Hi, we want a robotic mower for people with small gardens, up to about 350 m², who won't pay for a big machine and don't want to set it up by phone. It has to keep the lawn short by itself, day after day, in rain and sun. Plan on 30,000 a year. Without the station it should cost us no more than 170 euros to build. We're a plastics moulder with a hand assembly line. We have no paint shop, so our two greys and the turquoise must come out of the mould, and the stop and the height setting should be orange, so that the owner finds them.

It must climb a 25% slope and run 1.2 hours on a charge at about 20 W. I want at least 150 mm of cutting width, and a cutting height that the owner can set without tools, from 25 to 45 mm at least. Keep it under 8.5 kg so one person can carry it, and within 650 mm long, 520 wide and 300 high. It gets hosed down, so IP44. It should turn away from whatever it touches without pushing harder than about 30 N. If someone stops it, opens it or picks it up, the blades must stand still within 2 seconds. It will be tested to EN 50636-2-107.

Some things are fixed. We already buy an 18 V, 2.0 Ah battery pack, 69 x 56 x 67 mm and 250 g. The charging station exists too: it gives 28 V and at most 1.3 A through two contacts, 160 mm apart, that press up against the underside of the mower about 100 mm above the ground. It also feeds the boundary wire that the mower has to follow.

**Design reasoning**

**What the lawn asks**

I size everything at the limits. At 8.5 kg the mower weighs 83 N. On a 25% slope 20 N of that pulls it back, and I allow another 8 N for rolling in grass. On wheels of 100 mm radius, shared by two, that is 28 × 0.1 / 2 = 1.4 N m each. Energy is fixed by the pack: 18 V × 2.0 Ah = 36 Wh, and 20 W for 1.2 hours takes 24 Wh. The rest is reserve for ageing and for the way home.

**Three wheels, with the blades between them**

Two driven wheels and a castor steer by wheel speed alone. A steered axle would need its own steering gear and couldn't turn on the spot in a corner. I put the 200 mm driven wheels in front, so they meet holes and edges before the 90 mm castor does. The track is 320 mm and the castor's swivel lies 310 mm behind the axle. The pack goes ahead of the axle, the cutter 110 mm behind it, and the main board over the raised tail.

Each wheel gets a bought 36 mm brushless gearmotor, 81:1, rated 2.2 N m at 33 rpm, against the 1.4 needed. That gives 2π × 0.1 × 33/60 = 0.35 m/s. The wheel hangs on the gearbox's own 8 mm shaft. Half the mower's weight, 42 N, acts 13 mm beyond the start of the shaft's flat, and a sideways shove can add 0.7 × 42 = 29 N at the tread, 100 mm from the axis. That is 3,450 N mm on about 41 mm³, or 84 MPa. Doubled for the notch where the flat begins, that is 168 MPa, against some 250 that C45 bears in rotating bending, so the shaft needs no outer bearing. The life of the gearbox's own bearings is to be tested. A sintered stainless hub takes the shaft's flat and spreads the torque into the PP wheel through a hexagon 17 mm across flats. Its spigot passes through the web, so the M5 nut clamps metal and can't creep loose. The TPE tread is moulded over the wheel.

**Cutting**

A rigid bar is cheap, but it hits a stone or a foot with the energy of the whole rotor. Three loose blades of 2.6 g carry about 0.5 J each and swing away. They pivot at 62 mm radius and reach 84.5 mm, so they cut 169 mm. The motor drives the disc directly at 2,900 rpm, which saves a belt and its bearings.

For the cutting height I can move the whole chassis or only the cutter, by motor or by hand. The cost aim decides: an orange knob turns an acetal screw that lifts the motor holder on two 6 mm stainless rods. The lead is 6 mm and the knob has six notches, so one click is 1 mm. The holder's weight, some 7 N, hangs 68 mm behind the rods, and the screw lifts 32 mm ahead of them. With 40 mm sleeves and friction of 0.2 the screw must pull about 2.5 times the weight, 17 N, which a hand doesn't notice. Moulded faces stop the travel at 25 and 50 mm. Just past them the nut meets the screw's collar or a steel pin across its foot, so a forced knob can't jack the chassis apart. An EPDM bellows closes the gap between the moving holder and the floor.

**A shell that feels**

Bump strips with switches would need wiring all round and would miss a lift. Instead the whole shell floats on four rubber cones. It gives way 7 mm fore and aft until a tube under its nose meets a fence on the chassis, and its nose can rise 8 mm. One magnet in the shell, read by a Hall sensor through the closed deck, reports both. At the tail the castor reports a lift: its spindle drops 8 mm when the mower is picked up by the handle there, and takes a second magnet away from its sensor.

The display, the fifteen keys that replace the phone and the other controls stay on the chassis and stand up through an opening in the shell, so no cable runs to the shell. The sealed chassis is two ASA halves with walls of 3.5 and 3.3 mm. ASA shrinks little, which keeps the sealing faces true, and it stands sunlight. The two largest covers, shell and lower body, seal nothing, so they are PP, which is cheaper and lighter. It must be a UV-stabilised grade, as plain PP turns brittle in the sun. With no paint, each colour is its own moulding: dark frame, turquoise trim and dark nose panel, in ASA. ASA and PP shrink differently, so the shell's wells for frame and trim are slotted by 0.8 mm toward the middle of each pattern.

**Stopping**

The orange button lies behind the hatch. Its pivot is 26 mm ahead of its face, so a push anywhere turns it. Pressing it also frees the hatch. The spring, 63 mm from the pivot, gives about 8 N at full press, so a push at the front edge takes 8 × 63/26 = 19 N. The stop switch and the hatch's reed switch sit in series in one loop. It feeds two relays that drop without the processor: one cuts the motor supply, the other shorts the cutter's windings to brake the disc.

A PP guard, a comb behind the disc and plain walls beside it, stops fingers from reaching straight in. The front is open: there only the 230 mm from nose to blades keep a foot away. The guard's gaps are 7 mm wide, and its lower edge stands 20 mm above the ground, 5 mm below the blades at their lowest setting. With an edge at 25 mm and a travel down to 20, the blades would run 5 mm below the guard, where they can cut a foot or a hand.

**Water, wires and the order of work**

A 4 mm foam cord squeezed to 2.8 seals the chassis, and another seals the display cover. Each wheel shaft has a lip seal. The castor's housing screws into a closed dome from outside, so nothing passes through the floor there. The pack sits in a pocket opened from below. Two nickel-plated bronze strips under the tail, 160 mm apart and outside the castor's swing, meet the station as the mower backs in.

The wheel motors' leads run in moulded forks along both sides. Neighbouring plugs differ in pitch or number of ways, so they can't be swapped. The panel lead and the front sensor lead have loops, so they can be plugged in before their covers go down.

Rigid plastic parts are injection moulded at this volume, which costs draft on their walls and slides for most cross holes. Pins are headed, blades blanked, and motors, switches, O-rings and standard screws bought.

Assembly starts with the lower chassis: strips, castor, gearmotors from the sides, the cutter unit built on the bench, then boards. The upper half closes with ten screws. Height guide, knob, console, button, hatch, mounts and wheels follow. The finished shell drops on and takes four screws from below. Guard, disc, blades and pack go in last, and blades and pack come out again without opening the chassis.

**Check**

- Size: met, about 590 × 460 × 260 mm, within 650 × 520 × 300.
- Mass: met, 7.4 kg, under 8.5.
- Slope: motor torque met, 2.2 against 1.4 N m. Grip on wet grass is to be tested, since a climb shifts weight onto the undriven castor.
- Run time: met on energy, 24 of 36 Wh. The 20 W draw is to be tested in tall grass.
- Lawn of 350 m²: to be tested. 0.35 m/s × 0.169 m gives 213 m² an hour before overlap.
- Cutting width: met, 169 mm of at least 150. Height: met, 25 to 50 mm, for the 25 to 45 asked.
- Bump force: at the nose I expect more than 30 N at full speed. 7.4 kg at 0.35 m/s carry 0.45 J, and stopping within 7 mm takes 65 N on average, of which the wheels can brake only a part. More travel or a lower speed must be worked out, then tested. Missed on the flanks of the tail: the rear tube has only 0.25 mm of room sideways, so a touch beside it isn't felt. The rear fence must leave the tube room sideways, and the tail needs a shell magnet and Hall sensor of its own, since a push there would hardly move the front magnet; that adds to the cost. A fence with 7 mm of room all round is 34 mm wide and the flat deck there only 30, so the tube's place and travel are still to be worked out.
- Blade stop within 2 s: to be tested. I estimate 1.3 s.
- IP44 and EN 50636-2-107: to be tested.
- Pack and station: met. The pocket takes packs up to 70 × 57 × 69 mm, yours being 69 × 56 × 67, and the strips' contact faces lie 101 mm up and 160 mm apart.
- Boundary wire: to be tested. The front and rear sensor boards each carry a pickup coil for it.
- Colours from the mould: met, with light grey, dark grey and turquoise covers and an orange button and knob.
- Cost: not costed. Parts and assembly must still be summed against the 170 euros. PP covers, hand adjustment, direct cutter drive and a castor without ball bearings serve it.

Weak spots: the guard leaves 20 mm of ground clearance, so it can scrape where a 25% slope ends sharply; its lower edge needs a bevel to slide over. Whether its 5 mm below the blades are enough is to be tested to EN 50636-2-107. The rear mounts have no lift travel, so that end relies on the castor alone, whose drop must be tested with a dirty spindle. The stop button is stiff at its front edge and needs a softer spring.

**To do next**

Three things hold up the release:

1. Blade cover: test it at the lowest setting, also from the front. If the probe reaches the blades, the guard needs a front comb.
2. Bump sensing at the tail: the model that follows doesn't have it yet. Redraw it, then measure the force along both flanks against the 30 N.
3. Bump force at the nose: settle travel and speed, then measure there too.

design.py (build123d, millimetres) builds the pieces and their assembly, and ends with product, the parts list, where each made piece names the folder of its shop programs. Its other words: bodies: what moves as one, the first standing still; joins: how the copies of a body hold; joints: a tree, each at 0 in the pose drawn; lifted: off the floor for this move; stops: copies that meet at the end of a range; couples: gears, screws, belts and cables; followers: pushed along until they touch; rolls: how it runs on the floor; springs: their two ends; cables: drawn only; order: each copy with the way it comes from, and how far; show: about six seconds of the product at work; along: threaded on before the wire is fixed; slings: cloth or cord fast to two bodies; yearly: how many are made in a year; spec: the ratings, loads, sizes and flows of such a product; turn: leaves its place by turning; drives: what moves each axis; unit: two parts of one bought reducer or screw. Part 1 of 4:

FILE: design.py
"""Three-wheeled robotic lawn mower. The nose points to -y; the origin lies on the ground under the middle of the drive axle."""

import math
from functools import cache

from build123d import *


UP = Vector(0, 0, 1)
SEAM_GAP = 0.4  # between two covers
SHELL_WALL = 3.4
SKIRT_WALL = 3.5
TRIM_WALL = 2.8

# The body's feature lines, on the side x > 0, from the middle of the nose to the middle of the tail: (corners, spans).
# Every line has the same ten spans: nose, frame corner, three over the front of the wheel, back of the wheel,
# skirt step, flank, tail corner, tail. A span lists its first point and those on its way; corners are spans that start with a kink.
HEM = ((5, 6, 7), (
    ((0, -203, 60), (73, -194, 60)), ((137, -168, 61),), ((202, -104, 62),), ((216, -76, 62),), ((224, -50, 63),), ((229, -20, 63), (228, 35, 57)),
    ((222, 88, 54),), ((211, 126, 102), (193, 182, 112), (168, 248, 120)), ((130, 329, 122), (110, 358, 122)), ((79, 377, 122),), ((0, 388, 122),)))
SEAM = ((5,), (
    ((0, -197, 119), (73, -189, 119)), ((135, -163, 121),), ((199, -91, 126),), ((210, -64, 128),), ((217, -38, 129),), ((223, 1, 131), (219, 22, 160)),
    ((213, 66, 175),), ((200, 120, 181), (182, 180, 186), (159, 245, 190)), ((122, 324, 193), (103, 352, 193)), ((75, 369, 193),), ((0, 379, 193),)))
SHOULDER = ((2, 6), (
    ((0, -192, 131), (72, -184, 132)), ((130, -159, 137),), ((194, -82, 153),), ((202, -56, 179),), ((206, -32, 192),), ((209, 5, 198), (210, 35, 194)),
    ((208, 60, 184),), ((195, 119, 190), (177, 179, 195), (154, 243, 198)), ((117, 321, 200), (99, 348, 200)), ((73, 364, 200),), ((0, 374, 200),)))
FRAME_FOOT = ((1, 2, 6), (
    ((0, -176, 145), (49, -171, 144)), ((93, -157, 146),), ((117, -133, 157), (127, -104, 196)), ((134, -74, 218),), ((138, -49, 229),), ((143, 6, 236), (144, 36, 232)),
    ((143, 60, 224),), ((135, 119, 224), (123, 180, 224), (107, 244, 222)), ((84, 310, 218), (74, 330, 216)), ((55, 340, 215),), ((0, 346, 214),)))
TRIM_EDGE = ((6,), (
    ((0, -168, 154), (42, -164, 154)), ((77, -155, 157), (86, -151, 163)), ((91, -143, 175), (102, -113, 214)), ((110, -77, 238),), ((114, -50, 249),), ((119, 7, 256), (120, 40, 250)),
    ((118, 66, 239),), ((111, 119, 236), (99, 180, 233), (84, 242, 231)), ((66, 301, 228), (61, 312, 228)), ((50, 318, 227),), ((0, 324, 226),)))
OPENING = ((1, 2, 3, 4, 6), (
    ((0, -161, 161), (22, -160, 161)), ((42, -157, 161),), ((51, -149, 167), (57, -126, 200), (62, -97, 224)), ((66, -68, 237), (80, -65, 238)),
    ((93, -49, 244),), ((97, 7, 251), (97, 40, 246)), ((96, 66, 235),), ((90, 119, 232), (81, 179, 229), (69, 239, 226)),
    ((55, 294, 223), (51, 302, 223)), ((43, 306, 222),), ((0, 311, 221),)))
DECK = ((1, 2, 3, 4), (  # inner edge of the shell, under the trim
    ((0, -80, 216),), ((30, -80, 216),), ((60, -79, 217),), ((88, -68, 221),), ((98, -50, 227),), ((100, 7, 231), (100, 40, 227)),
    ((99, 64, 220),), ((92, 119, 219), (83, 179, 216), (71, 240, 213)), ((58, 296, 211), (54, 305, 211)), ((45, 309, 210),), ((0, 314, 209),)))
SPANS = 10
SECTIONS = (5, 4, 6, 4, 4, 5, 4, 6, 5, 4)  # sections lofted in each span
BLENDS = {2: (0.06, 0.03), 6: (0.07, 0.07)}  # share of the spans before and after a crease that its blend takes
TRIM_DROP = (3, 3, 3, 10, 17, 29, 17, 17, 14, 14, 14)  # depth of the wall round the opening, at the start of each span
TRIM_WIDTH = (9, 11, 41, 45, 22, 23, 22, 21, 14, 15, 14)  # width of the trim, likewise
CROWN = (0.03, 0.025, 0.025, 0.035, 0.035, 0.035, 0.02, 0.015, 0.02, 0.025, 0.025)  # bulge of the shell's top, as a share of its width, likewise
LEDGE = (14, 14, 11, 7, 7, 7, 7, 7, 7, 7, 7)  # width of the shell's seat for the frame, likewise
FLANGE = (21, 21, 7, 7, 7, 7, 9, 21, 22, 22, 22)  # width of the lower body's flange, likewise
BUMPER_GROOVES = 6
SKIRT_STEP = 0.05  # share of its span in which the skirt steps out from the bumper


def flipped(point):
    return Vector(-point.X, point.Y, point.Z)


def heading(before, here, after):
    """Direction of the parabola through three points, at the middle one."""
    a, b = here - before, after - here
    return (a * (b.length / a.length) + b * (a.length / b.length)).normalized()


@cache
def splines(line):
    """One spline for each span of a feature line."""
    corners, spans = line
    points = [Vector(p) for span in spans for p in span]
    starts = [sum(map(len, spans[:k])) for k in range(SPANS + 1)]
    padded = [flipped(points[1]), *points, flipped(points[-2])]
    ways = [heading(*padded[i:i + 3]) for i in range(len(points))]
    edges = []
    for k, (a, b) in enumerate(zip(starts, starts[1:])):
        first, last = (points[a + 1] - points[a]).normalized(), (points[b] - points[b - 1]).normalized()
        start = ways[a] if k not in corners else first if k + 1 in corners and b == a + 1 else first * (2 * first.dot(ways[a + 1])) - ways[a + 1]
        end = ways[b] if k + 1 not in corners else last if k in corners and b == a + 1 else last * (2 * last.dot(ways[b - 1])) - ways[b - 1]
        edges.append(Edge.make_spline(points[a:b + 1], [start, end]))
    return edges


@cache
def at(line, t):
    """The point of a feature line at station t: the span's number plus the share of it. Creases are blended."""
    if not 0 <= t <= SPANS:
        return flipped(at(line, -t if t < 0 else 2 * SPANS - t))
    edges = splines(line)
    for k, (before, after) in BLENDS.items():
        if k - before < t < k + after:
            u = (t - k + before) / (before + after)
            return (edges[k - 1] @ (1 - before)) * (1 - u) ** 2 + (edges[k] @ 0) * (2 * u * (1 - u)) + (edges[k] @ after) * u ** 2
    k = min(int(t), SPANS - 1)
    return edges[k] @ (t - k)


def eased(values, t):
    """A size that is given at the start of each span."""
    k = min(int(t), SPANS - 1)
    return values[k] + (values[k + 1] - values[k]) * (t - k)


def across_span(value, t):
    """A vector worked out at a span's ends and middle, and carried smoothly between them."""
    k = min(int(t), SPANS - 1)
    u = t - k
    return value(k) * ((1 - u) * (1 - 2 * u)) + value(k + 0.5) * (4 * u * (1 - u)) + value(k + 1) * (u * (2 * u - 1))


@cache
def along(line, t):
    return ((at(line, t + 0.15) - at(line, t)).normalized() + (at(line, t) - at(line, t - 0.15)).normalized()).normalized()


def outward(line, t):
    return across_span(lambda s: along(line, s).cross(UP).normalized(), t)


def rise(line, t):
    """The upright step that clears a sloping line by 1 mm."""
    return across_span(lambda s: UP / along(line, s).cross(UP).length, t)


def facing(outer, inner, end, t):
    """Normal of the band between two lines, taken at one of them."""
    return across_span(lambda s: along(end, s).cross(at(inner, s) - at(outer, s)).normalized(), t)


def mitre(a, b):
    return (a + b) / (1 + a.dot(b))


def rounded_wire(corners):
    """A closed section from (point, rounding) pairs; a rounding of None makes the point the crown of a curved side."""
    def back(i, way):
        (point, size), other = corners[i % len(corners)], corners[(i + way) % len(corners)][0]
        return point + (other - point) * min(size / (other - point).length, 0.42)

    edges = []
    for i, (point, size) in enumerate(corners):
        if size is None:
            edges.append(Edge.make_bezier(back(i - 1, 1), point, back(i + 1, -1)))
            continue
        if size:
            edges.append(Edge.make_bezier(back(i, -1), point, back(i, 1)))
        if corners[(i + 1) % len(corners)][1] is not None:
            edges.append(Edge.make_line(back(i, 1), back(i + 1, -1)))
    return Wire(edges)


def stations(*more):
    """The stations of the sections, loft by loft."""
    cuts = sorted({*more, *(k for k in range(SPANS + 1) if k not in BLENDS), *(k + d for k, (a, b) in BLENDS.items() for d in (-a, b))})
    counts = [SECTIONS[int(a)] if b - a > 0.3 else 3 for a, b in zip(cuts, cuts[1:])]
    return [[a, *(a + (b - a) * i / (n - 1) for i in range(1, n - 1)), b] for a, b, n in zip(cuts, cuts[1:], counts)]


def ring(section, *more):
    """A cover that runs all round the body, lofted through its sections and mirrored."""
    faces = [face for run in stations(*more) for face in Shell.make_loft([rounded_wire(section(t)) for t in run]).faces()]
    solid = Solid(Shell(faces + [face.mirror(Plane.YZ) for face in faces]))
    return solid.fix() if solid.volume > 0 else Solid(solid.wrapped.Complemented())


def skirt_section(t):
    proud = min(max((t - 5) / SKIRT_STEP, 0), 1)
    out, up, low = outward(SEAM, t), rise(SEAM, t), rise(HEM, t)
    top, hem = at(SEAM, t) - up * SEAM_GAP, at(HEM, t) + out * (2 * proud - 2 * min(max(t - 5, 0), 1))
    ridge = top + out * (3 + 2.5 * proud) - up * (3 + 2.5 * proud)
    lip = top - out * eased(FLANGE, t)
    return [(hem, 0), (hem + low * 2, 0), (ridge, 2), (top + out * 0.5, 0), (lip, 0), (lip - up * 2.8, 0),
            (top - out * 0.7 - up * 2.8, 0), (ridge - out * SKIRT_WALL - up, 0), (hem - out * SKIRT_WALL, 0)]


def shell_section(t):
    seam, shoulder, foot, deck = (at(line, t) for line in (SEAM, SHOULDER, FRAME_FOOT, DECK))
    side, low, high = facing(SEAM, SHOULDER, SHOULDER, t), facing(SHOULDER, FRAME_FOOT, SHOULDER, t), facing(SHOULDER, FRAME_FOOT, FRAME_FOOT, t)
    crown = (shoulder + foot) / 2 + (low + high) * ((foot - shoulder).length * eased(CROWN, t))
    ledge, step, end = foot - outward(FRAME_FOOT, t) * eased(LEDGE, t) - UP * 0.5, rise(FRAME_FOOT, t), rise(DECK, t)
    sky = facing(FRAME_FOOT, DECK, FRAME_FOOT, t)
    vault = (ledge + deck) / 2 + sky * ((deck - ledge).length ** 2 / 640)
    return [(seam, 0), (seam + rise(SEAM, t) * 1.5, 0), (shoulder, 2.5), (crown, None), (foot, 0), (ledge, 0), (vault, None), (deck, 0), (deck - end * SHELL_WALL, 0),
            (vault - sky * SHELL_WALL, None), (ledge - sky * SHELL_WALL, 0), (foot - mitre(high, step.normalized()) * SHELL_WALL, 0), (crown - (low + high) * (SHELL_WALL / 2), None),
            (shoulder - mitre(side, low) * SHELL_WALL, 0), (seam - outward(SEAM, t) * SHELL_WALL, 0)]


def frame_section(t):
    up, top, out = rise(FRAME_FOOT, t), rise(TRIM_EDGE, t), outward(TRIM_EDGE, t)
    foot, edge = at(FRAME_FOOT, t) + up * SEAM_GAP, at(TRIM_EDGE, t) + out * SEAM_GAP
    normal = facing(FRAME_FOOT, TRIM_EDGE, TRIM_EDGE, t)
    ridge = edge + (foot - edge) * 0.32 + normal * ((foot - edge).length * 0.15)
    seat, lip = edge - top * (1.4 + SEAM_GAP), edge - out * 2.4 - top * (1.4 + SEAM_GAP)
    return [(foot, 0), (foot + up * 1.2, 0), (ridge, 2), (edge, 0), (seat, 0), (lip, 0), (lip - top * 1.8, 0), (edge + out - top * 3.6, 0),
            (ridge - normal * (TRIM_WALL + 0.4), 0), (foot - outward(FRAME_FOOT, t) * 3.2, 0)]


def trim_section(t):
    edge, mouth, top, out = at(TRIM_EDGE, t), at(OPENING, t), rise(TRIM_EDGE, t), outward(OPENING, t)
    normal, way, drop, low = facing(TRIM_EDGE, OPENING, TRIM_EDGE, t), mouth - edge, eased(TRIM_DROP, t), rise(OPENING, t)
    width, chin, steep = eased(TRIM_WIDTH, t), min(max(2 - t, 0), 1), min(max(3 - t, 0), 1)
    rim = edge + way * (4 / (width + 4)) + normal * 0.6
    bevel = edge + way * (13 / (width + 13)) - normal * min(width * 0.12 - 1.1 * chin - 0.5, 3.2)
    foot, heel = mouth - out * (drop * 0.16 + 2 * chin) - low * drop, edge - outward(TRIM_EDGE, t) * 2.7 - top * 1.4
    return [(edge - top * 1.4, 0), (edge, 0), (rim, 0), (bevel, 0), (mouth, 1), (foot, 0), (foot - low * 1.5, 0), (foot - low * 1.5 + out * 2.4, 0),
            (mouth + out * (2.4 - 2 * chin) - low * (TRIM_WALL + 0.8 * chin), 0), (bevel - top * (TRIM_WALL * (1 - steep)) - normal * (2.4 * steep), 0), (heel, 0)]


# Moulded features

DRAFT = 1.0
BOSS_DRAFT = 0.6
# Thread-forming screws by their diameter: head diameter, head height, pilot hole, clearance hole, boss
TAPPING = {2.2: (4.2, 1.8, 1.7, 2.5, 5.0), 2.9: (5.5, 2.4, 2.3, 3.3, 6.4), 3.5: (6.6, 2.9, 2.8, 4.0, 7.4), 4.2: (8.0, 3.5, 3.3, 4.7, 8.8), 4.8: (9.1, 4.0, 3.8, 5.4, 10.0)}


def slope(angle):
    return math.tan(math.radians(angle))


def both(points):
    """Places on both sides of the centre line."""
    return [(side * x, *rest) for x, *rest in points for side in ((1, -1) if x else (1,))]


def circle_of(diameter, count, start=0):
    return [(diameter / 2 * math.cos(a), diameter / 2 * math.sin(a)) for a in (math.radians(start + 360 * k / count) for k in range(count))]


def plan(half, radius):
    """A symmetric outline from its corners on one side, front to back."""
    with BuildSketch() as outline:
        Polygon(*half, *[(-x, y) for x, y in reversed(half)], align=None)
        fillet(outline.vertices(), radius)
    return outline.face()


def pad(x, y, width, length, radius):
    with BuildSketch() as outline, Locations((x, y)):
        RectangleRounded(width, length, radius)
    return outline.face()


def oblong(x, y, width, length, angle):
    with BuildSketch() as outline, Locations((x, y)):
        SlotOverall(length, width, rotation=angle)
    return outline.face()


def hull(*circles):
    """The outline round circles (x, y, radius) that are listed anticlockwise."""
    ways = [math.atan2(b[1] - a[1], b[0] - a[0]) - math.acos((a[2] - b[2]) / math.dist(a[:2], b[:2])) for a, b in zip(circles, (*circles[1:], circles[0]))]
    on = lambda c, way: Vector(c[0] + c[2] * math.cos(way), c[1] + c[2] * math.sin(way))
    edges = []
    for i, circle in enumerate(circles):
        start, end = ways[i - 1], ways[i]
        edges += [Edge.make_three_point_arc(on(circle, start), on(circle, start + (end - start) % math.tau / 2), on(circle, end)),
                  Edge.make_line(on(circle, end), on(circles[(i + 1) % len(circles)], end))]
    return Face(Wire(edges))


def layered(outline, *levels):
    """An outline that is grown by so much at each height."""
    wire = outline.outer_wire()
    return Solid.make_loft([(wire.offset_2d(grow, Kind.INTERSECTION) if grow else wire).moved(Location((0, 0, z))) for z, grow in levels], ruled=True)


def drafted(outline, root, tip, grow=0.0, draft=DRAFT):
    """An outline, grown at height root, that narrows toward height tip."""
    return layered(outline, (root, grow), (tip, grow - abs(tip - root) * slope(draft)))


def peg(x, y, diameter, root, tip, draft=BOSS_DRAFT):
    """A round boss or core pin with that diameter at height root, narrowing toward height tip."""
    base, length = Plane((x, y, root), x_dir=(1, 0, 0), z_dir=(0, 0, tip - root)), abs(tip - root)
    return Solid.make_cone(diameter / 2, diameter / 2 - length * slope(draft), length, base) if draft else Solid.make_cylinder(diameter / 2, length, base)


def boss(x, y, diameter, root, tip, draft=BOSS_DRAFT):
    """A boss with that diameter at its free end."""
    return peg(x, y, diameter + 2 * abs(tip - root) * slope(draft), root, tip, draft)


def rib(start, end, thickness, root, tip):
    """A rib that is that thick at its free edge."""
    a, b = Vector(start), Vector(end)
    side = (b - a).normalized().cross(UP) * (thickness / 2)
    return drafted(Face(Wire.make_polygon([a + side, b + side, b - side, a - side])), tip, root, draft=-BOSS_DRAFT)


def rod(start, end, diameter):
    way = Vector(end) - Vector(start)
    return Solid.make_cylinder(diameter / 2, way.length, Plane(start, z_dir=way))


def side_profile(points, half_width):
    """An outline (y, z) drawn right across."""
    return Solid.extrude(Face(Wire.make_polygon([(-half_width, y, z) for y, z in points])), (2 * half_width, 0, 0))


def ceiling(cover, x, y):
    """Height of a cover's underside."""
    return min(point.Z for point, _ in cover.find_intersection_points(Axis((x, y, 0), (0, 0, 1))))


def hanging(cover, posts):
    """Posts that reach up to a curved cover and end 1 mm inside its wall."""
    ends = [min(post.moved(Location((0, 0, -1))).cut(cover).solids(), key=lambda s: s.bounding_box().min.Z) for post in posts]
    return [end.moved(Location((0, 0, 1))) for end in ends]


# The floating body: lower body, shell, frame, trim and nose panel

WELL_FLOOR = 2.5
WELL_SLOT = 0.8  # the wells for frame and trim are so much longer than wide, as these shrink differently from the shell
BODY_SCREW, TRIM_SCREW, MOUNT_SCREW, MAGNET_SCREW = 4.2, 3.5, 4.8, 2.9
BODY_STATIONS = (0.25, 0.85, 7.3, 9.35)  # screws between lower body and shell
FRAME_SEATS = both([(130, 20, 227), (98, 235, 210)])  # x, y and height of each boss's foot
TRIM_SEATS = both([(79, -116, 173), (108, -12, 226), (82.5, 218, 209)])
NOSE_SEATS = both([(40, -102, 197)])
MOUNTS = both([(96, -98), (146, 185)])
MOUNT_TOP = 176
MOUNT_CAP = 5  # thickness of a mount's top
LIFT = 8  # how far the nose rises on its posts
BUMP = 7  # how far it gives way
POSTS = [(x, y, MOUNT_TOP - MOUNT_CAP - LIFT * (y < 0)) for x, y in MOUNTS]  # their lower ends
BUFFERS = [(0, -90), (-78, 280)]  # two tubes that stop the shell against fences of the chassis
BUFFER_D, BUFFER_Z = 16, 183
SHELL_MAGNET = (*BUFFERS[0], 186)  # over the Hall sensor for collisions and a lifted nose
MAGNET_D, MAGNET_BORE, MAGNET_H = 10, 4, 5
NOSE_CENTRE = (-35, 105)  # y, z of the axis that the nose panel curves round
NOSE_WALL = 2.6
NOSE_BACK = -71.5  # its wall toward the hatch
BADGE = (0, -101, 90, 18)  # x, y, width and length of the upper label seat, in plan
LABEL, LABEL_FOOT = [(34, -164), (45, -123)], 171  # corners of the lower label seat in plan, and the height of its lower edge


def body_seats():
    places = [at(SEAM, t) - outward(SEAM, t) * 12.5 for t in BODY_STATIONS]
    return both([(round(p.X), round(p.Y), round(p.Z) - 9) for p in places])


def wells(cover, seats, screw):
    """Cups under a cover that take another cover's bosses: (their walls, their hollows)."""
    *_, clearance, diameter = TAPPING[screw]
    walls = hanging(cover, [boss(x, y, diameter + 4, z + 40, z - WELL_FLOOR) for x, y, z in seats])
    return walls, [cut for x, y, z in seats for cut in (boss(x, y, diameter + 0.5, z + 32, z), peg(x, y, clearance, z + 1, z - WELL_FLOOR - 1, 0))]


def slotted_wells(cover, seats, screw):
    """Wells whose hollows are slots that point to the middle of the seats, so that the other cover stays centred."""
    *_, clearance, diameter = TAPPING[screw]
    middle, hollows = sum(y for _, y, _ in seats) / len(seats), []
    for x, y, z in seats:
        well, hole = (oblong(x, y, width, width + WELL_SLOT, math.degrees(math.atan2(y - middle, x))) for width in (diameter + 0.5, clearance))
        hollows += [drafted(well, z, z + 32, draft=-BOSS_DRAFT), drafted(hole, z + 1, z - WELL_FLOOR - 1, draft=0)]
    return wells(cover, seats, screw)[0], hollows


def screw_bosses(cover, seats, screw):
    """Bosses under a cover: (the bosses, their pilot holes)."""
    _, _, pilot, _, diameter = TAPPING[screw]
    return hanging(cover, [boss(x, y, diameter, z + 60, z) for x, y, z in seats]), [peg(x, y, pilot, z - 1, ceiling(cover, x, y) - 1, 0.5) for x, y, z in seats]


def bumper_groove(share):
    def section(t):
        (_, (low, _), (high, _), *_), out = skirt_section(t), outward(SEAM, t)
        middle = low + (high - low) * share
        return Wire.make_polygon([middle + out * 0.8 - UP * 2.4, middle - out * 1.3 + UP * 0.4, middle + out * 0.8 + UP * 1.5])

    run = [k + u for k in range(5) for u in ((0, 0.25, 0.5, 0.75) if k < 2 else (0, 0.5))][1:] + [4.98]
    sections = [section(t) for t in run]
    return Solid.make_loft([*(s.mirror(Plane.YZ) for s in reversed(sections)), section(0), *sections])


@cache
def make_lower_body():
    band = ring(skirt_section, 5 + SKIRT_STEP)
    walls, hollows = wells(band, body_seats(), BODY_SCREW)
    with BuildPart() as body:
        add(band)
        add([bumper_groove((k + 0.85) / (BUMPER_GROOVES + 0.9)) for k in range(BUMPER_GROOVES)], mode=Mode.SUBTRACT)
        add(walls)
        add(hollows, mode=Mode.SUBTRACT)
    return body.part


def cross(x, y):
    """Section of a post above its mount."""
    with BuildSketch() as outline, Locations((x, y)):
        RegularPolygon(5.25, 8, major_radius=False, rotation=22.5)
        Rectangle(16, 1.8)
        Rectangle(1.8, 16)
    return outline.face()


def magnet_pilot(x, y, z):
    return peg(x, y, TAPPING[MAGNET_SCREW][2], z + MAGNET_H - 1, z + MAGNET_H + 8.3, 0.5)


@cache
def make_shell():
    skin = ring(shell_section)
    cups = slotted_wells(skin, FRAME_SEATS, TRIM_SCREW), slotted_wells(skin, TRIM_SEATS, TRIM_SCREW), wells(skin, NOSE_SEATS, TRIM_SCREW)
    walls, hollows = (sum(kind, []) for kind in zip(*cups))
    bosses, pilots = screw_bosses(skin, body_seats(), BODY_SCREW)
    _, _, pilot, _, stud = TAPPING[MOUNT_SCREW]
    posts, bores = [boss(x, y, stud, MOUNT_TOP + 1, z) for x, y, z in POSTS], [peg(x, y, pilot, z - 1, ceiling(skin, x, y) - 1, 0.5) for x, y, z in POSTS]
    shoulders = [drafted(cross(x, y), MOUNT_TOP, MOUNT_TOP + 60, draft=-0.55) for x, y in MOUNTS]
    with BuildPart() as shell:
        add(skin)
        add(walls + bosses + posts)
        add(hanging(skin, shoulders + [boss(x, y, BUFFER_D, BUFFER_Z + 60, BUFFER_Z) for x, y in BUFFERS]))
        add(hollows + pilots + bores + [peg(x, y, BUFFER_D - 3.6, BUFFER_Z, ceiling(skin, x, y) - 1.5) for x, y in BUFFERS], mode=Mode.SUBTRACT)
        add(boss(*BUFFERS[0], TAPPING[MAGNET_SCREW][4], ceiling(skin, *BUFFERS[0]) - 0.5, SHELL_MAGNET[2] + MAGNET_H))
        add(magnet_pilot(*SHELL_MAGNET), mode=Mode.SUBTRACT)
    return shell.part


def bossed(cover, seats):
    bosses, pilots = screw_bosses(cover, seats, TRIM_SCREW)
    with BuildPart() as part:
        add(cover)
        add(bosses)
        add(pilots, mode=Mode.SUBTRACT)
    return part.part


@cache
def make_top_frame():
    return bossed(ring(frame_section), FRAME_SEATS)


@cache
def make_trim_ring():
    return bossed(ring(trim_section), TRIM_SEATS)


def nose_section(t, proud, bevel, bow, sunk=0.0):
    """Across the nose panel, where it meets the trim at station t."""
    mouth = at(OPENING, t)
    normal = Vector(0, (mouth.Y - NOSE_CENTRE[0]) * (t < 2.95), (mouth.Z - NOSE_CENTRE[1]) * (t >= 2)).normalized()  # its lower edge is level, its upper edge upright
    edge, inward = mouth + Vector(1.5, 0, 0) + normal * (0.7 - sunk), Vector(-1, 0, 0)
    ridge = edge + inward * bevel + normal * (1.4 + proud)
    crown = Vector(0, ridge.Y, ridge.Z) + normal * bow
    side = [(ridge - normal * NOSE_WALL + inward * 0.5, 0), (edge + inward * 3, 0), (edge, 0), (edge + normal * 1.4, 0), (ridge, 0)]
    return [*side, (crown, None), *[(flipped(p), r) for p, r in reversed(side)], (crown - normal * NOSE_WALL, None)]


# station, height and width of the bevel, bow across
NOSE_RUNS = [[(1.08, 1.4, 4, 4), (2, 3, 9, 6)], [(2, 3, 9, 6), (2.22, 4, 9, 6), (2.44, 4, 9, 6), (2.66, 3.6, 9, 5), (2.9, 3, 9, 4)], [(2.9, 3, 9, 4), (2.99, 1.2, 5, 1)]]


def nose_plate(sunk=0.0):
    runs = [[rounded_wire(nose_section(*row, sunk)) for row in run] for run in NOSE_RUNS]
    return Solid(Shell([Face(runs[0][0]), Face(runs[-1][-1]), *(face for run in runs for face in Shell.make_loft(run).faces())])).fix()


@cache
def make_nose_panel():
    plate, x, y, width, length = nose_plate(), *BADGE
    seats = [drafted(outline, LABEL_FOOT, 260, draft=0) for outline in (pad(x, y, width, length, length / 2 - 0.5), plan(LABEL, 3))]
    with BuildPart() as panel:
        add(bossed(plate, NOSE_SEATS))
        add(hanging(plate, [rib((-58, NOSE_BACK), (58, NOSE_BACK), 1.6, 260, 223)]))
        add([seat.intersect(nose_plate(0.5 - NOSE_WALL)).solids()[0] for seat in seats], mode=Mode.SUBTRACT)
    return panel.part


# The console: hatch, window and stop button

HINGE_Y, HINGE_Z = -34, 231
BARREL_R = 23
ARCH_R = 1300  # lengthwise curve of the top
ARCH_START = 2.6  # its slope at the hinge
CROWN_R = 290  # its curve across
HATCH_Z = 218  # lower edge
HATCH_END = 211
HATCH_WALL = 3.4
HATCH_SIDE = [(75, -70), (77, -20), (78, 40), (75, 120), (65, HATCH_END), (49, 288)]
HATCH_LEAN = 6
HATCH_BEVEL = 5.5
HATCH_OPEN = 70
CHEEK_X, CHEEK_SLOT = 59, 3.4
WINDOW_SIDE = [(57, -21), (60, 35), (59, 95), (55, 156)]
WINDOW_THICK = 1.9
GROOVE_PITCH = 14.2
GROOVE_BREAK = (61, 115)  # y between which the five middle grooves leave the display clear
GROOVE_END = 144
GRIP_Y, GRIP_HEIGHT, GRIP_GROOVES = 185, 3, 15
PIN_D, PIN_HOLE, PIN_HEAD = 4, 4.1, (6, 1.2)
HINGE_HEAD = CHEEK_X + 5.2  # x of the head of each hinge pin
COIL_X, COIL_R, COIL_WIRE, COIL_PITCH = 31, 3.5, 1.4, 1.5  # the hatch spring
COIL_WRAP, COIL_LEGS = 10 * 360 + 180, (12, 16)  # degrees; the leg on the cover is the shorter, so the coil presses itself up into its saddle
COIL_END = COIL_X + COIL_PITCH * COIL_WRAP / 360
HATCH_PLAY = 0.6  # between its catch and the ribs under it
HATCH_MAGNET = (-33, 174, 229)  # it closes the reed switch of the panel board
CATCH_Y, CATCH_Z, CATCH_DEPTH = 205.4, 200, 1.8  # the edge of the hatch's eye that the button's pawls hold down, and how far they reach in
CATCH_EYE, CATCH_BAR = (17, 11), 4.5
BUTTON_Y, BUTTON_Z = 187, 231  # pivot of the stop button, well ahead of its face, so that a push anywhere on it turns it
BUTTON_GAP, BUTTON_END = 2, 293.1
BUTTON_PRESS = 5.5  # degrees
BUTTON_ARM, ARM_R = 38, 4.5  # x and half height of its two arms
PAWL_WALL = (197.7, 201.7, 204.4)  # y of the wall between the arms: its front at the top and at the foot, and its back at the foot
TAIL_DECK = 191  # top of the display cover under the button
SPRING_Y, SPRING_TOP = 250, 214
SWITCH_Y, SWITCH_TOP = 225.5, 212.4  # the pusher over the lever of the stop switch
ARCH_Y = HINGE_Y + (ARCH_R - BARREL_R) * math.sin(math.radians(ARCH_START))
ARCH_Z = HINGE_Z - (ARCH_R - BARREL_R) * math.cos(math.radians(ARCH_START))


def arch(y):
    return Vector(0, y, ARCH_Z + math.sqrt(ARCH_R ** 2 - (y - ARCH_Y) ** 2))


def barrel(angle):
    """A point of the barrel's middle, that many degrees forward of its top."""
    return Vector(0, HINGE_Y - BARREL_R * math.sin(math.radians(angle)), HINGE_Z + BARREL_R * math.cos(math.radians(angle)))


def ridge_line(start, end, tail=0):
    """The console's middle line from y = start to end; without a start it comes up the barrel's front, from tail below its axis."""
    first = barrel(ARCH_START) if start is None else arch(start)
    top = Edge.make_three_point_arc(first, arch((first.Y + end) / 2), arch(end))
    if start is not None:
        return Wire([top])
    front = barrel(87)
    return Wire([Edge.make_line(front - Vector(0, slope(3), 1) * tail, front), Edge.make_three_point_arc(front, barrel(45), first), top])


def across(path):
    """The plane square to a path at its start: x across the mower, y out of the surface."""
    return Plane(path @ 0, x_dir=(1, 0, 0), z_dir=-(path % 0))


def sag(x):
    return CROWN_R - math.sqrt(CROWN_R ** 2 - x ** 2)


@cache
def sky(depth):
    """All that lies outside the console's top surface, sunk by depth."""
    path, half = ridge_line(None, 320, 24), 84
    with BuildPart() as outside:
        with BuildSketch(across(path)):
            with BuildLine():
                ThreePointArc((-half, -sag(half) - depth), (0, -depth), (half, -sag(half) - depth))
                Polyline((half, -sag(half) - depth), (half, 70), (-half, 70), (-half, -sag(half) - depth))
            make_face()
        sweep(path=path)
    return outside.part


def grooves(places, path, sunk=0.0, depth=0.6):
    """Grooves along the console's top."""
    corners = [(-0.5, -1), (0.5, -1), (2.6, 1), (-2.6, 1)]
    return [Solid.sweep(Face(Wire.make_polygon([across(path).from_local_coords((x + a * depth, b * depth - sag(x) - sunk)) for a, b in corners])), path) for x in places]


def flanks(side, radius=0, bow=0):
    """A symmetric outline with curved sides, square in front, and bowed and rounded at the back."""
    (x0, y0), (x1, y1) = side[0], side[-1]
    with BuildSketch() as outline:
        with BuildLine():
            Spline(*side)
            Spline(*[(-x, y) for x, y in side])
            Line((-x0, y0), (x0, y0))
            ThreePointArc((-x1, y1), (0, y1 + bow), (x1, y1))
        make_face()
        fillet(outline.vertices().group_by(Axis.Y)[-1], radius)
    return outline.face()


def canopy(wall=0.0):
    """Hatch and stop button as one solid, or the room inside their wall."""
    levels = [(z, wall + (z - HATCH_Z) * slope(HATCH_LEAN)) for z in (HATCH_Z - bool(wall), 260)]
    with BuildPart() as solid:
        for z, inset in levels:
            with BuildSketch(Plane.XY.offset(z)):
                add(flanks([(x - inset, y) for x, y in HATCH_SIDE[:-1]] + [(HATCH_SIDE[-1][0] - 0.8 * inset, HATCH_SIDE[-1][1] - inset)], 18 - inset, 5))
        loft(ruled=True)
        add(sky(wall), mode=Mode.SUBTRACT)
        shoulder = [e for e in solid.edges() if (e @ 0.5).Z > HATCH_Z + 1 and (abs((e @ 0.5).X) > 30 or (e @ 0.5).Y > 250) and ((e @ 0.5).Y < 0 or abs((e % 0.5).Z) < 0.5)]
        chamfer(shoulder, HATCH_BEVEL - 0.58 * wall)
    return solid.part


def slab(y0, y1, lean=DRAFT):
    """The console between two drafted walls across it."""
    rise_ = 60 * slope(lean)
    return side_profile([(y0, HATCH_Z - 2), (y1, HATCH_Z - 2), (y1 - rise_, HATCH_Z + 58), (y0 + rise_, HATCH_Z + 58)], 90)


def window_outline(inset=0.0):
    (_, front), *_, (_, back) = WINDOW_SIDE
    return flanks([(x - inset, y + inset * ((y == front) - (y == back))) for x, y in WINDOW_SIDE], 14 - inset, 2)


def window_cut(inset):
    return Solid.make_loft([window_outline(inset - (z - 245) * slope(DRAFT)).outer_wire().moved(Location((0, 0, z))) for z in (236, 262)], ruled=True)


def saddle(x, diameter):
    """A rib under the hatch with a half-round seat on the hinge, open below."""
    seat = Plane.YZ.offset(x - 2) * hull((HINGE_Y, HINGE_Z, diameter / 2), (HINGE_Y, HINGE_Z - 10, diameter / 2 + 2))
    return rib((x, -60), (x, HINGE_Y + COIL_LEGS[1] - 1), 1.8, 260, HINGE_Z - 3) - Solid.extrude(seat, (4, 0, 0))


def catch_eye():
    width, height = CATCH_EYE
    return side_profile([(CATCH_Y - 1, CATCH_Z), (HATCH_END + 60, CATCH_Z), (HATCH_END + 60, CATCH_Z + height), (CATCH_Y - 1, CATCH_Z + height)], width / 2)


@cache
def make_hatch():
    lines = [k * GROOVE_PITCH for k in range(-3, 4)]
    grip = plan([(48, GRIP_Y), (47, HATCH_END + 20)], 11)
    tab, edge, rest = CATCH_Y + 1.05, CATCH_EYE[0] / 2 + 4, HINGE_Y + COIL_LEGS[1] - 1.5
    gusset = side_profile([(tab, 250), (tab, CATCH_Z), (tab + 1.5, CATCH_Z + 4), (HATCH_END - 1, 234), (HATCH_END - 1.2, 250)], 20)
    catch = [rib((-edge, tab), (edge, tab), 2, 250, CATCH_Z - CATCH_BAR), rib((-45, tab), (45, tab), 2.4, 250, BUTTON_Z + ARM_R + 1.5),
             *[rib((x, tab), (x, HATCH_END), 1.8, 250, CATCH_Z) & gusset for x in (edge - 1.8, 1.8 - edge)]]
    pocket = [saddle(COIL_X - 2.1, PIN_D + 0.4), saddle((COIL_X + COIL_END) / 2, 2 * COIL_R + COIL_WIRE + 0.2), saddle(COIL_END + 2.1, PIN_D + 0.4),
              rib((COIL_END - 3, rest), (COIL_END + 3.6, rest), 2.4, 260, HINGE_Z + COIL_R + COIL_WIRE / 2)]
    with BuildPart() as hatch:
        add(canopy() & slab(-90, HATCH_END))
        add((drafted(grip, 236, 250, 2, 22) & slab(-90, HATCH_END)) - sky(-GRIP_HEIGHT))
        add(canopy(HATCH_WALL) & slab(-90, HATCH_END - 2.6), mode=Mode.SUBTRACT)
        add(drafted(grip, HATCH_Z - 1, 250, -4.3, 3) - sky(0.2), mode=Mode.SUBTRACT)  # open at the back for the button's arms
        add([feature - sky(-1) for feature in catch])
        add([feature - sky(1.5) for feature in pocket])
        add([rib((x, -60), (x, HINGE_Y + 12), CHEEK_SLOT + 4.4, 260, HATCH_Z) - sky(1.5) for x in (CHEEK_X, -CHEEK_X)])
        add([rib((side * (HINGE_HEAD - 1), HINGE_Y - 5), (side * (HINGE_HEAD - 1), HINGE_Y + 5), 2.2, 260, HINGE_Z - 5) - sky(1.5) for side in (1, -1)])
        add([rib((x, -70), (x, HINGE_Y + 9.5), CHEEK_SLOT, 262, HATCH_Z - 1) for x in (CHEEK_X, -CHEEK_X)], mode=Mode.SUBTRACT)
        add(window_cut(-0.25) & sky(WINDOW_THICK + 0.1), mode=Mode.SUBTRACT)
        add(window_cut(4), mode=Mode.SUBTRACT)
        add(grooves(lines, ridge_line(None, WINDOW_SIDE[0][1] + 1, 17), depth=1), mode=Mode.SUBTRACT)
        add(grooves([5 * (k - GRIP_GROOVES // 2) for k in range(GRIP_GROOVES)], ridge_line(GRIP_Y + 5, HATCH_END - 4), -GRIP_HEIGHT, 0.7), mode=Mode.SUBTRACT)
        add(boss(*HATCH_MAGNET[:2], TAPPING[MAGNET_SCREW][4], 250, HATCH_MAGNET[2] + MAGNET_H) - sky(1.5))
        add([magnet_pilot(*HATCH_MAGNET), catch_eye()], mode=Mode.SUBTRACT)
        add([rod((side * x, HINGE_Y, HINGE_Z), (side * 90, HINGE_Y, HINGE_Z), diameter) for side in (1, -1) for x, diameter in ((CHEEK_X - 5, PIN_HOLE), (HINGE_HEAD, PIN_HEAD[0] + 0.4))], mode=Mode.SUBTRACT)
    return hatch.part


@cache
def make_hatch_window():
    middle, start = [k * GROOVE_PITCH for k in range(-2, 3)], WINDOW_SIDE[0][1] - 2
    with BuildPart() as window:
        with BuildSketch(Plane.XY.offset(236)):
            add(window_outline())
        extrude(amount=26)
        add(sky(WINDOW_THICK), mode=Mode.INTERSECT)
        add(sky(0), mode=Mode.SUBTRACT)
        add(grooves((-3 * GROOVE_PITCH, 3 * GROOVE_PITCH), ridge_line(start, GROOVE_END)), mode=Mode.SUBTRACT)
        add(grooves(middle, ridge_line(start, GROOVE_BREAK[0])) + grooves(middle, ridge_line(GROOVE_BREAK[1], GROOVE_END)), mode=Mode.SUBTRACT)
    return window.part


def pressed_to(y, z):
    """Height of the point of the button at y that comes down to z when it is pressed."""
    turn = math.radians(BUTTON_PRESS)
    return round(BUTTON_Z + (z - BUTTON_Z + (y - BUTTON_Y) * math.sin(turn)) / math.cos(turn), 2)


def pawl_foot(y):
    """A point under the pawls. This face is square to the line from the pivot, so the hatch can't pull them out."""
    return y, CATCH_Z + 0.05 + (y - CATCH_Y) * (CATCH_Y - BUTTON_Y) / (BUTTON_Z - CATCH_Z)


def arm_edge():
    """The lower edge (y, z) of the button's arms, from their eyes to its front wall."""
    low = BUTTON_Z - ARM_R
    return [(BUTTON_Y - ARM_R, BUTTON_Z - 2), (BUTTON_Y - 2, low), (PAWL_WALL[0], low), pawl_foot(PAWL_WALL[1]), pawl_foot(CATCH_Y + CATCH_DEPTH), (HATCH_END + BUTTON_GAP, HATCH_Z)]


@cache
def make_stop_button():
    front, top = HATCH_END + BUTTON_GAP, BUTTON_Z + ARM_R
    crown = plan([(51, front - 20), (37, 281)], 9)
    *_, knee, heel, tip, _ = edge = arm_edge()
    arm = side_profile([*edge, (front + 1.5, HATCH_Z), (front + 1.5, top), (BUTTON_Y - 2, top), (BUTTON_Y - ARM_R + 0.2, BUTTON_Z + 2)], 60)
    wall = side_profile([knee, heel, pawl_foot(PAWL_WALL[2]), (knee[0] + 2.3, BUTTON_Z), (knee[0] + 0.1, BUTTON_Z)], BUTTON_ARM)
    pawl = side_profile([pawl_foot(PAWL_WALL[1] + 1), tip, (tip[0] - 0.1, tip[1] + 0.8), (heel[0], tip[1] + 10.5)], 60)  # the hatch rides down its back to shut
    foot = pressed_to(SPRING_Y + 4, TAIL_DECK)  # of the two cross-shaped legs that take a blow on the button
    with BuildPart() as button:
        add(canopy() & slab(front, 320))
        add((drafted(crown, 227, 246, 1, 12) & slab(front, 320)) - sky(-1.2))
        add(canopy(3) & slab(front + 2.6, 320), mode=Mode.SUBTRACT)
        inside = [rib((x, front + 1.5), (x, 236), 2, 245, HATCH_Z + 3) for x in (BUTTON_ARM, -BUTTON_ARM)]
        inside += [rib((-6, SWITCH_Y + 1), (6, SWITCH_Y + 1), 2, 245, SWITCH_TOP), rib((0, SWITCH_Y - 3), (0, SWITCH_Y + 5), 2.4, 245, SWITCH_TOP)]
        inside += [boss(0, SPRING_Y, 11, 245, SPRING_TOP), boss(0, SPRING_Y, 7, SPRING_TOP + 1, SPRING_TOP - 5)]
        inside += [leg for x in (26, -26) for leg in (rib((x, SPRING_Y - 4), (x, SPRING_Y + 4), 2.4, 245, foot), rib((x - 4, SPRING_Y), (x + 4, SPRING_Y), 2, 245, foot + 0.5))]
        add([feature - sky(1.5) for feature in inside])
        add([wall, *[rib((x, BUTTON_Y - 8), (x, front + 4), 2.2, TAIL_DECK, top + 1) & arm for x in (BUTTON_ARM, -BUTTON_ARM)],
             *[rib((x, heel[0] - 1), (x, tip[0] + 1), 2.4, TAIL_DECK, HATCH_Z) & pawl for x in (4, -4)]])
        add(drafted(pad(0, BUTTON_END - 1, 6, 2, 0.4), HATCH_Z, HATCH_Z + 2))  # a flat for the gate
        add(peg(0, SPRING_Y, 4.6, SPRING_TOP - 6, 232), mode=Mode.SUBTRACT)
        add(rod((-45, BUTTON_Y, BUTTON_Z), (45, BUTTON_Y, BUTTON_Z), PIN_HOLE), mode=Mode.SUBTRACT)
    return button.part



CHASSIS = [(62, -135), (66, -76), (124, -56), (124, 70), (110, 200), (82, 334)]
WALL = 3.5
FLOOR_Z, TAIL_FLOOR_Z, RAMP = 66, 110, (172, 192)
RIM_Z, FLANGE_Z, GROOVE_Z = 135, 125, 128.5
DECK_Z, DECK_WALL = 180, 3.3
DECK_SLOPE = [(-137, 150), (-108, DECK_Z)]  # y, z: it ducks under the nose
CORD, CORD_SQUEEZED = 4, 2.8
CHASSIS_SCREW, BOARD_SCREW = 4.2, 2.9
CHASSIS_SCREWS = both([(28, -144.5), (133.5, -42), (133.5, 52), (108, 255), (62, 343.5)])
GATE_TAB = (133.5, 5)
LUG_R, LUG_HOLE, LUG_THICK = 22, 30, 3
AXLE_Z, TRACK = 100, 320
GEAR_FACE = 136.8  # x of each gearbox's face
GASKET, GASKET_SQUEEZED = 1, 0.8
MOTOR_BORE, GASKET_D = 41, 48
MOTOR_BOLTS = [(a, b) for a in (-15, 15) for b in (-25.5, 25.5)]
DRIVES = [Location((side * GEAR_FACE, 0, AXLE_Z), (0, side * 90, 0)) for side in (1, -1)]
BATTERY, BATTERY_Y = (69, 56, 67), -91.5
POCKET, POCKET_Y, POCKET_TOP = (72.4, 75.4), -83.5, 140  # it takes a pack of up to 70 x 57 x 69, and behind it the lead and its plug
BATTERY_SCREWS = both([(47.5, -108), (47.5, -60)])
LID, LID_GAP, LID_DEPTH = (108, 88), 2, 7
PACK_PLUG, PLUG_BODY, PLUG_PANEL, PLUG_PITCH = (-8, -55), (16.2, 7.8), 2, 4.2
PAD_THICK = 10  # the pack squeezes it to 7
DISC_Y = 110
WELL_D, WELL_TOP = 96, 100
BEAD_D, BEAD_SQUEEZED = 3, 2.4  # round the top of the bellows, on the rim of the well
CLAMP_Z, CLAMP_THICK, CLAMP_CIRCLE = WELL_TOP + BEAD_SQUEEZED, 3, 119
CLAMP_SCREWS = [(x, DISC_Y + y) for x, y in circle_of(CLAMP_CIRCLE, 4, 45)]
GUARD_SCREWS = both([(105, 80), (95, 154.5)])
CUT_HEIGHT, CUT_RANGE = 35, (25, 50)
KNOB_Y, COLUMN_Y, COLUMN_D = 10, 46, 8
SCREW_D, SCREW_CORE, SCREW_LEAD, SCREW_FOOT = 20, 16, 6, 126
HOLDER_FLOOR, HOLDER_TOP, SLEEVE = CUT_HEIGHT + 24, CUT_HEIGHT + 124, 40
RODS, ROD_D, ROD_LENGTH = both([(24, 42)]), 6, 110
SWIVEL_Y, TRAIL, CASTOR_R = 310, 28, 45
SLEEVE_Z, SLEEVE_D, HOUSING, HOUSING_FLANGE = (105, 131), 15, (64, 36), 3  # the castor's housing
HOUSING_SCREWS = [(x, SWIVEL_Y + y) for x, y in both([(26, -12), (26, 12)])]
CASTOR_DROP, DOME_Z = 8, 146.5  # how far the castor falls when the tail is lifted; the roof of the closed dome that its spindle stands in
MAIN_SWITCH, SWITCH_PANEL = (-60, 311), 2.2  # under the tail beside the handle, 125 from the blades and behind their guard
VENT = (0, 215)
STRIP_X, STRIP_Y, STRIP_PITCH = 80, 240, 52  # it backs into its station, whose contacts pass outside the swing of the castor
STRIP_SCREWS, STRIP_STUDS = (both([(STRIP_X, STRIP_Y + way * STRIP_PITCH / 2)]) for way in (-1, 1))
SMALL_CORD, SMALL_CORD_SQUEEZED = 1.5, 1.2  # of the thin O-rings
BOARD_THICK = 1.6
MAIN_BOARD, MAIN_AT, MAIN_HOLES = (150, 96), (0, 240, 124), both([(68, -38), (68, 41), (24, -28), (0, 41)])
PANEL_BOARD, PANEL_AT, PANEL_HOLES = (96, 112), (0, 122, 212), both([(41, -50), (35, 17), (41, 50)])
SENSOR_BOARD, SENSOR_HALL, SENSOR_Z, SENSOR_HOLES = (56, 26), 24, (169, DOME_Z + 3.5), [(4, 0), (-23, 0)]
SENSORS = [Location((SENSOR_HALL, BUFFERS[0][1], SENSOR_Z[0]), (0, 180, 0)), Location((SENSOR_HALL, SWIVEL_Y, SENSOR_Z[1]), (0, 0, 180))]  # under the shell's magnet, and over the castor's
CABLE_FORKS = both([(70, 50), (70, 150)])
COVER = [(70, -66), (94, -46), (97, 60), (82, 200), (60, 262), (52, 312)]
CONSOLE, CONSOLE_END = [(51, -27.5), (52, -10), (68, 5), (67, 125), (54, 208)], 196
SHOULDER_Z, CONSOLE_Z, COVER_WALL = 202, 225, 3
COVER_SCREWS = both([(68, -12, SHOULDER_Z), (64, 180, SHOULDER_Z), (0, 299, TAIL_DECK)])  # on sealing washers, where water runs off
GUIDE_SCREWS, GUIDE_SEAT = both([(44, KNOB_Y)]), 196  # in the dry, under the cover
GUIDE, GUIDE_Y, GUIDE_R, GUIDE_FLANGE = (63, 76), 21, 24, 4.6
FOAM, FOAM_SQUEEZED = 3, 2
GLAND_TOP = 186
DUCT, DUCT_D = (36, 150), 20  # the panel lead's plug passes through it
FENCE_TOP = 190
DRAIN, DRAIN_WAYS = 3, [(-20, 0), (0, 20)]  # width of the notch that lets rain out of each fence, and where it runs from the fence's middle
LCD_Y, LCD_WINDOW, FILM = 90, (52, 28), 0.5
KEYS = both([(0, 118, 12, 7), (17, 118, 12, 7), (36, 118, 10, 10), *[(x, y, 11, 7) for x in (0, 16) for y in (132, 144, 156)], (0, 168, 11, 7)])  # x, y, width, length
KEYPAD, KEYPAD_BEAD = [(44, 110.5), (44, 127), (27, 131), (27, 176)], 0.8
KEY_Z, KEY_GAP = 217.2, 0.2  # top of the key switches, and the play over them
BUZZER, BUZZER_EARS = (-52, 45, 214), 12.5
BUZZER_SCREWS = [(BUZZER[0], BUZZER[1] + way * BUZZER_EARS, BUZZER[2]) for way in (1, -1)]
SWITCH_AT, SWITCH_CASE, SWITCH_PITCH, SWITCH_SCREW = (-7, SWITCH_Y, 199), (19.8, 6.4, 10.2), 9.5, 2.2  # subminiature microswitch, placed by the middle of its two holes
SWITCH_HOLES = [SWITCH_AT[0] + side * SWITCH_PITCH / 2 for side in (1, -1)]
GROMMET, GROMMET_PANEL = (22, SWITCH_Y, TAIL_DECK + 4), 1.5


def spots(place, points):
    return [((place * Pos(x, y)).position.X, (place * Pos(x, y)).position.Y) for x, y in points]


def chassis_outline():
    return plan(CHASSIS, 12)


def cover_outline():
    return plan(COVER, 12)


def tub(wall=0.0):
    """The lower chassis's hull with its raised tail, or the room inside it."""
    top = FLANGE_Z + 12 * bool(wall)
    with BuildPart() as hull_:
        add(drafted(chassis_outline(), top, FLOOR_Z + wall, (top - FLANGE_Z) * slope(DRAFT) - wall))
        with BuildSketch(Plane.YZ) as tail:
            Polygon((RAMP[0] - 60, 30), (360, 30), (360, TAIL_FLOOR_Z), (RAMP[1], TAIL_FLOOR_Z), (RAMP[0], FLOOR_Z), (RAMP[0] - 60, FLOOR_Z), align=None)
            fillet([v for v in tail.vertices() if RAMP[0] <= v.X <= RAMP[1]], 12)
            if wall:
                offset(amount=wall)
        extrude(amount=150, both=True, mode=Mode.SUBTRACT)
        under = hull_.faces().filter_by(lambda f: f.normal_at().Z < -0.2)
        fillet([e for f in under for e in f.edges() if sum(e in g.edges() for g in under) == 1], 6.5 - wall)
    return hull_.part


def lug(outline, depth):
    """A bracket at the rim, hollow from below."""
    return drafted(outline, RIM_Z, RIM_Z - depth) - drafted(outline, RIM_Z - depth - 1, RIM_Z - LUG_THICK, -2.8)

@cache
def make_lower_chassis():
    outline, floor, tail = chassis_outline(), FLOOR_Z + WALL, TAIL_FLOOR_Z + WALL
    _, _, pilot, _, stud = TAPPING[CHASSIS_SCREW]
    pocket, back = pad(0, POCKET_Y, *POCKET, 3), BATTERY_Y + BATTERY[1] / 2 + 2.2
    rod_stop = HOLDER_TOP - SLEEVE - (CUT_HEIGHT - CUT_RANGE[0])
    main_posts, towers, tower_top = spots(Pos(MAIN_AT), MAIN_HOLES), spots(SENSORS[1], SENSOR_HOLES), SENSOR_Z[1] - 9
    with BuildPart() as chassis:
        add(tub())
        add([lug(hull((x, y, LUG_R), (x - math.copysign(32, x), y + 22 * (y < 0), LUG_R + 4)), 9) for x, y in MOUNTS])
        add(lug(pad(0, 340, 96, 46, 10), 18))  # carrying handle
        add(layered(outline, (RIM_Z, 5.7), (FLANGE_Z + 0.5, 5.5), (FLANGE_Z - 0.1, -1)))
        add([boss(x, y, stud, RIM_Z, RIM_Z - 18) for x, y in CHASSIS_SCREWS])
        add([drive * seat for drive in DRIVES for seat in (boss(0, 0, GASKET_D, -17, -FOAM_SQUEEZED), *[boss(*bolt, stud, -17, 0) for bolt in MOTOR_BOLTS])])  # the mounts clamp on the bosses, not on the gasket
        add([tub(WALL), drafted(outline, RIM_Z + 1, GROOVE_Z, 3.4) - drafted(outline, GROOVE_Z - 1, RIM_Z + 2, -0.9)], mode=Mode.SUBTRACT)
        add([rib((-x, y), (x, y), 1.8, floor - 1, floor + 9) for x, y in ((121, -38), (121, 68))] + [rib((x, -38), (x, 68), 1.8, floor - 1, floor + 9) for x in (-100, 100)])
        add([rib((x, -21), (x, 21), 2.2, floor - 1, AXLE_Z - 10) - rod((x - 5, 0, AXLE_Z), (x + 5, 0, AXLE_Z), 36.6) for x in (-60, 60)])  # motor cradles
        add([rib((x - 7, y), (x + 7, y), 2, floor - 1, 112) - rib((x, y - 3), (x, y + 3), 6.4, 113, 98) for x, y in CABLE_FORKS])
        add([drafted(pocket, floor - 1, POCKET_TOP + 3, 2.8), peg(0, DISC_Y, WELL_D + 6.4, floor - 1, WELL_TOP, DRAFT), boss(0, KNOB_Y, SCREW_CORE + 5.6, floor - 1, SCREW_FOOT),
             *[boss(x, y, ROD_D + 5, floor - 1, rod_stop) for x, y in RODS], *[boss(x, y, stud, floor - 1, FLOOR_Z + 15) for x, y in BATTERY_SCREWS + GUARD_SCREWS],
             *[boss(x, y, stud, floor - 1, CLAMP_Z) for x, y in CLAMP_SCREWS], *[boss(x, y, stud, tail - 1, TAIL_FLOOR_Z + 13) for x, y in STRIP_SCREWS + HOUSING_SCREWS],
             *[boss(x, y, TAPPING[BOARD_SCREW][4], tail - 1, MAIN_AT[2]) for x, y in main_posts]])
        add([boss(0, SWIVEL_Y, SLEEVE_D + 5.8, tail - 1, DOME_Z + 2.5), *[rib((0, SWIVEL_Y), (x, y), 2, tail - 1, TAIL_FLOOR_Z + 12) for x, y in HOUSING_SCREWS],
             *[post for x, y in towers for post in (boss(x, y, 10.5, tail - 1, tower_top), boss(x, y, TAPPING[BOARD_SCREW][4], tower_top - 1, SENSOR_Z[1]))]])
        add([drafted(pocket, FLOOR_Z - 1, POCKET_TOP), peg(0, DISC_Y, WELL_D, FLOOR_Z - 1, WELL_TOP + 1, DRAFT), boss(0, SWIVEL_Y, SLEEVE_D - 0.1, TAIL_FLOOR_Z - 1, DOME_Z),
             *[boss(x, y, 5.5, TAIL_FLOOR_Z - 1, tower_top - 3) for x, y in towers]], mode=Mode.SUBTRACT)
        add([rib((side * 19, back), (side * (POCKET[0] / 2 + 0.4), back), 2, POCKET_TOP + 1, FLOOR_Z + 5) for side in (1, -1)])
        add([peg(0, KNOB_Y, SCREW_CORE + 0.35, SCREW_FOOT + 1, floor), peg(*MAIN_SWITCH, 20, TAIL_FLOOR_Z - 1, tail + 1, 0), peg(*MAIN_SWITCH, 28, tail + 1, TAIL_FLOOR_Z + SWITCH_PANEL, 20),
             drafted(pad(*PACK_PLUG, *PLUG_BODY, 0.3), POCKET_TOP - 1, POCKET_TOP + 4, 0.1, 0),
             drafted(pad(*PACK_PLUG, *PLUG_BODY, 0.3), POCKET_TOP + 4, POCKET_TOP + PLUG_PANEL, 3), peg(*VENT, 8, TAIL_FLOOR_Z - 1, tail + 1, 0),
             *[peg(x, y, LUG_HOLE, RIM_Z + 1, RIM_Z - LUG_THICK - 1, 0) for x, y in MOUNTS], *[peg(x, y, ROD_D + 0.1, rod_stop + 1, floor, 0) for x, y in RODS],
             *[peg(x, y, pilot, RIM_Z + 1, RIM_Z - 15.5, 0.5) for x, y in CHASSIS_SCREWS], *[peg(x, y, pilot, FLOOR_Z - 1, FLOOR_Z + 12.5, 0.5) for x, y in BATTERY_SCREWS + GUARD_SCREWS],
             *[core for x, y in CLAMP_SCREWS for core in (peg(x, y, pilot, CLAMP_Z + 1, CLAMP_Z - 11, 0.5), boss(x, y, 4.4, FLOOR_Z - 1, CLAMP_Z - 14))], *[peg(x, y, TAPPING[BOARD_SCREW][2], MAIN_AT[2] + 1, tail, 0.5) for x, y in main_posts],
             *[peg(x, y, TAPPING[BOARD_SCREW][2], SENSOR_Z[1] + 1, tower_top, 0.5) for x, y in towers],
             *[peg(x, y, pilot, TAIL_FLOOR_Z - 1, TAIL_FLOOR_Z + 10.5, 0.5) for x, y in STRIP_SCREWS + HOUSING_SCREWS],
             *[peg(x, y, d, TAIL_FLOOR_Z - 1, z, 0) for x, y in STRIP_STUDS for d, z in ((4.3, tail + 1), (7.6, TAIL_FLOOR_Z + SMALL_CORD_SQUEEZED))],
             *[drive * peg(0, 0, MOTOR_BORE + 0.2, 0, -20) for drive in DRIVES], *[drive * peg(*bolt, pilot, 0, -14.3, 0.5) for drive in DRIVES for bolt in MOTOR_BOLTS]], mode=Mode.SUBTRACT)
    return chassis.part


def dome(wall=0.0):
    """The upper chassis's hull, or the room inside it."""
    (y0, z0), (y1, z1) = DECK_SLOPE
    foot, drop = GROOVE_Z + CORD_SQUEEZED - bool(wall), wall * math.hypot(y1 - y0, z1 - z0) / (y1 - y0)
    with BuildPart() as hull_:
        add(drafted(chassis_outline(), foot, DECK_Z - wall, 2.75 - wall))
        add(side_profile([(2 * y0 - y1, 2 * z0 - z1 - drop), (2 * y1 - y0, 2 * z1 - z0 - drop), (2 * y0 - y1, 2 * z1 - z0)], 150), mode=Mode.SUBTRACT)
        fillet(hull_.edges().group_by(Axis.Z)[-1].filter_by(Axis.X).sort_by(Axis.Y)[0], 14 - wall)
        top = hull_.faces().filter_by(lambda f: f.normal_at().Z > 0.2)
        fillet([e for f in top for e in f.edges() if sum(e in g.edges() for g in top) == 1], 6 - wall)
    return hull_.part
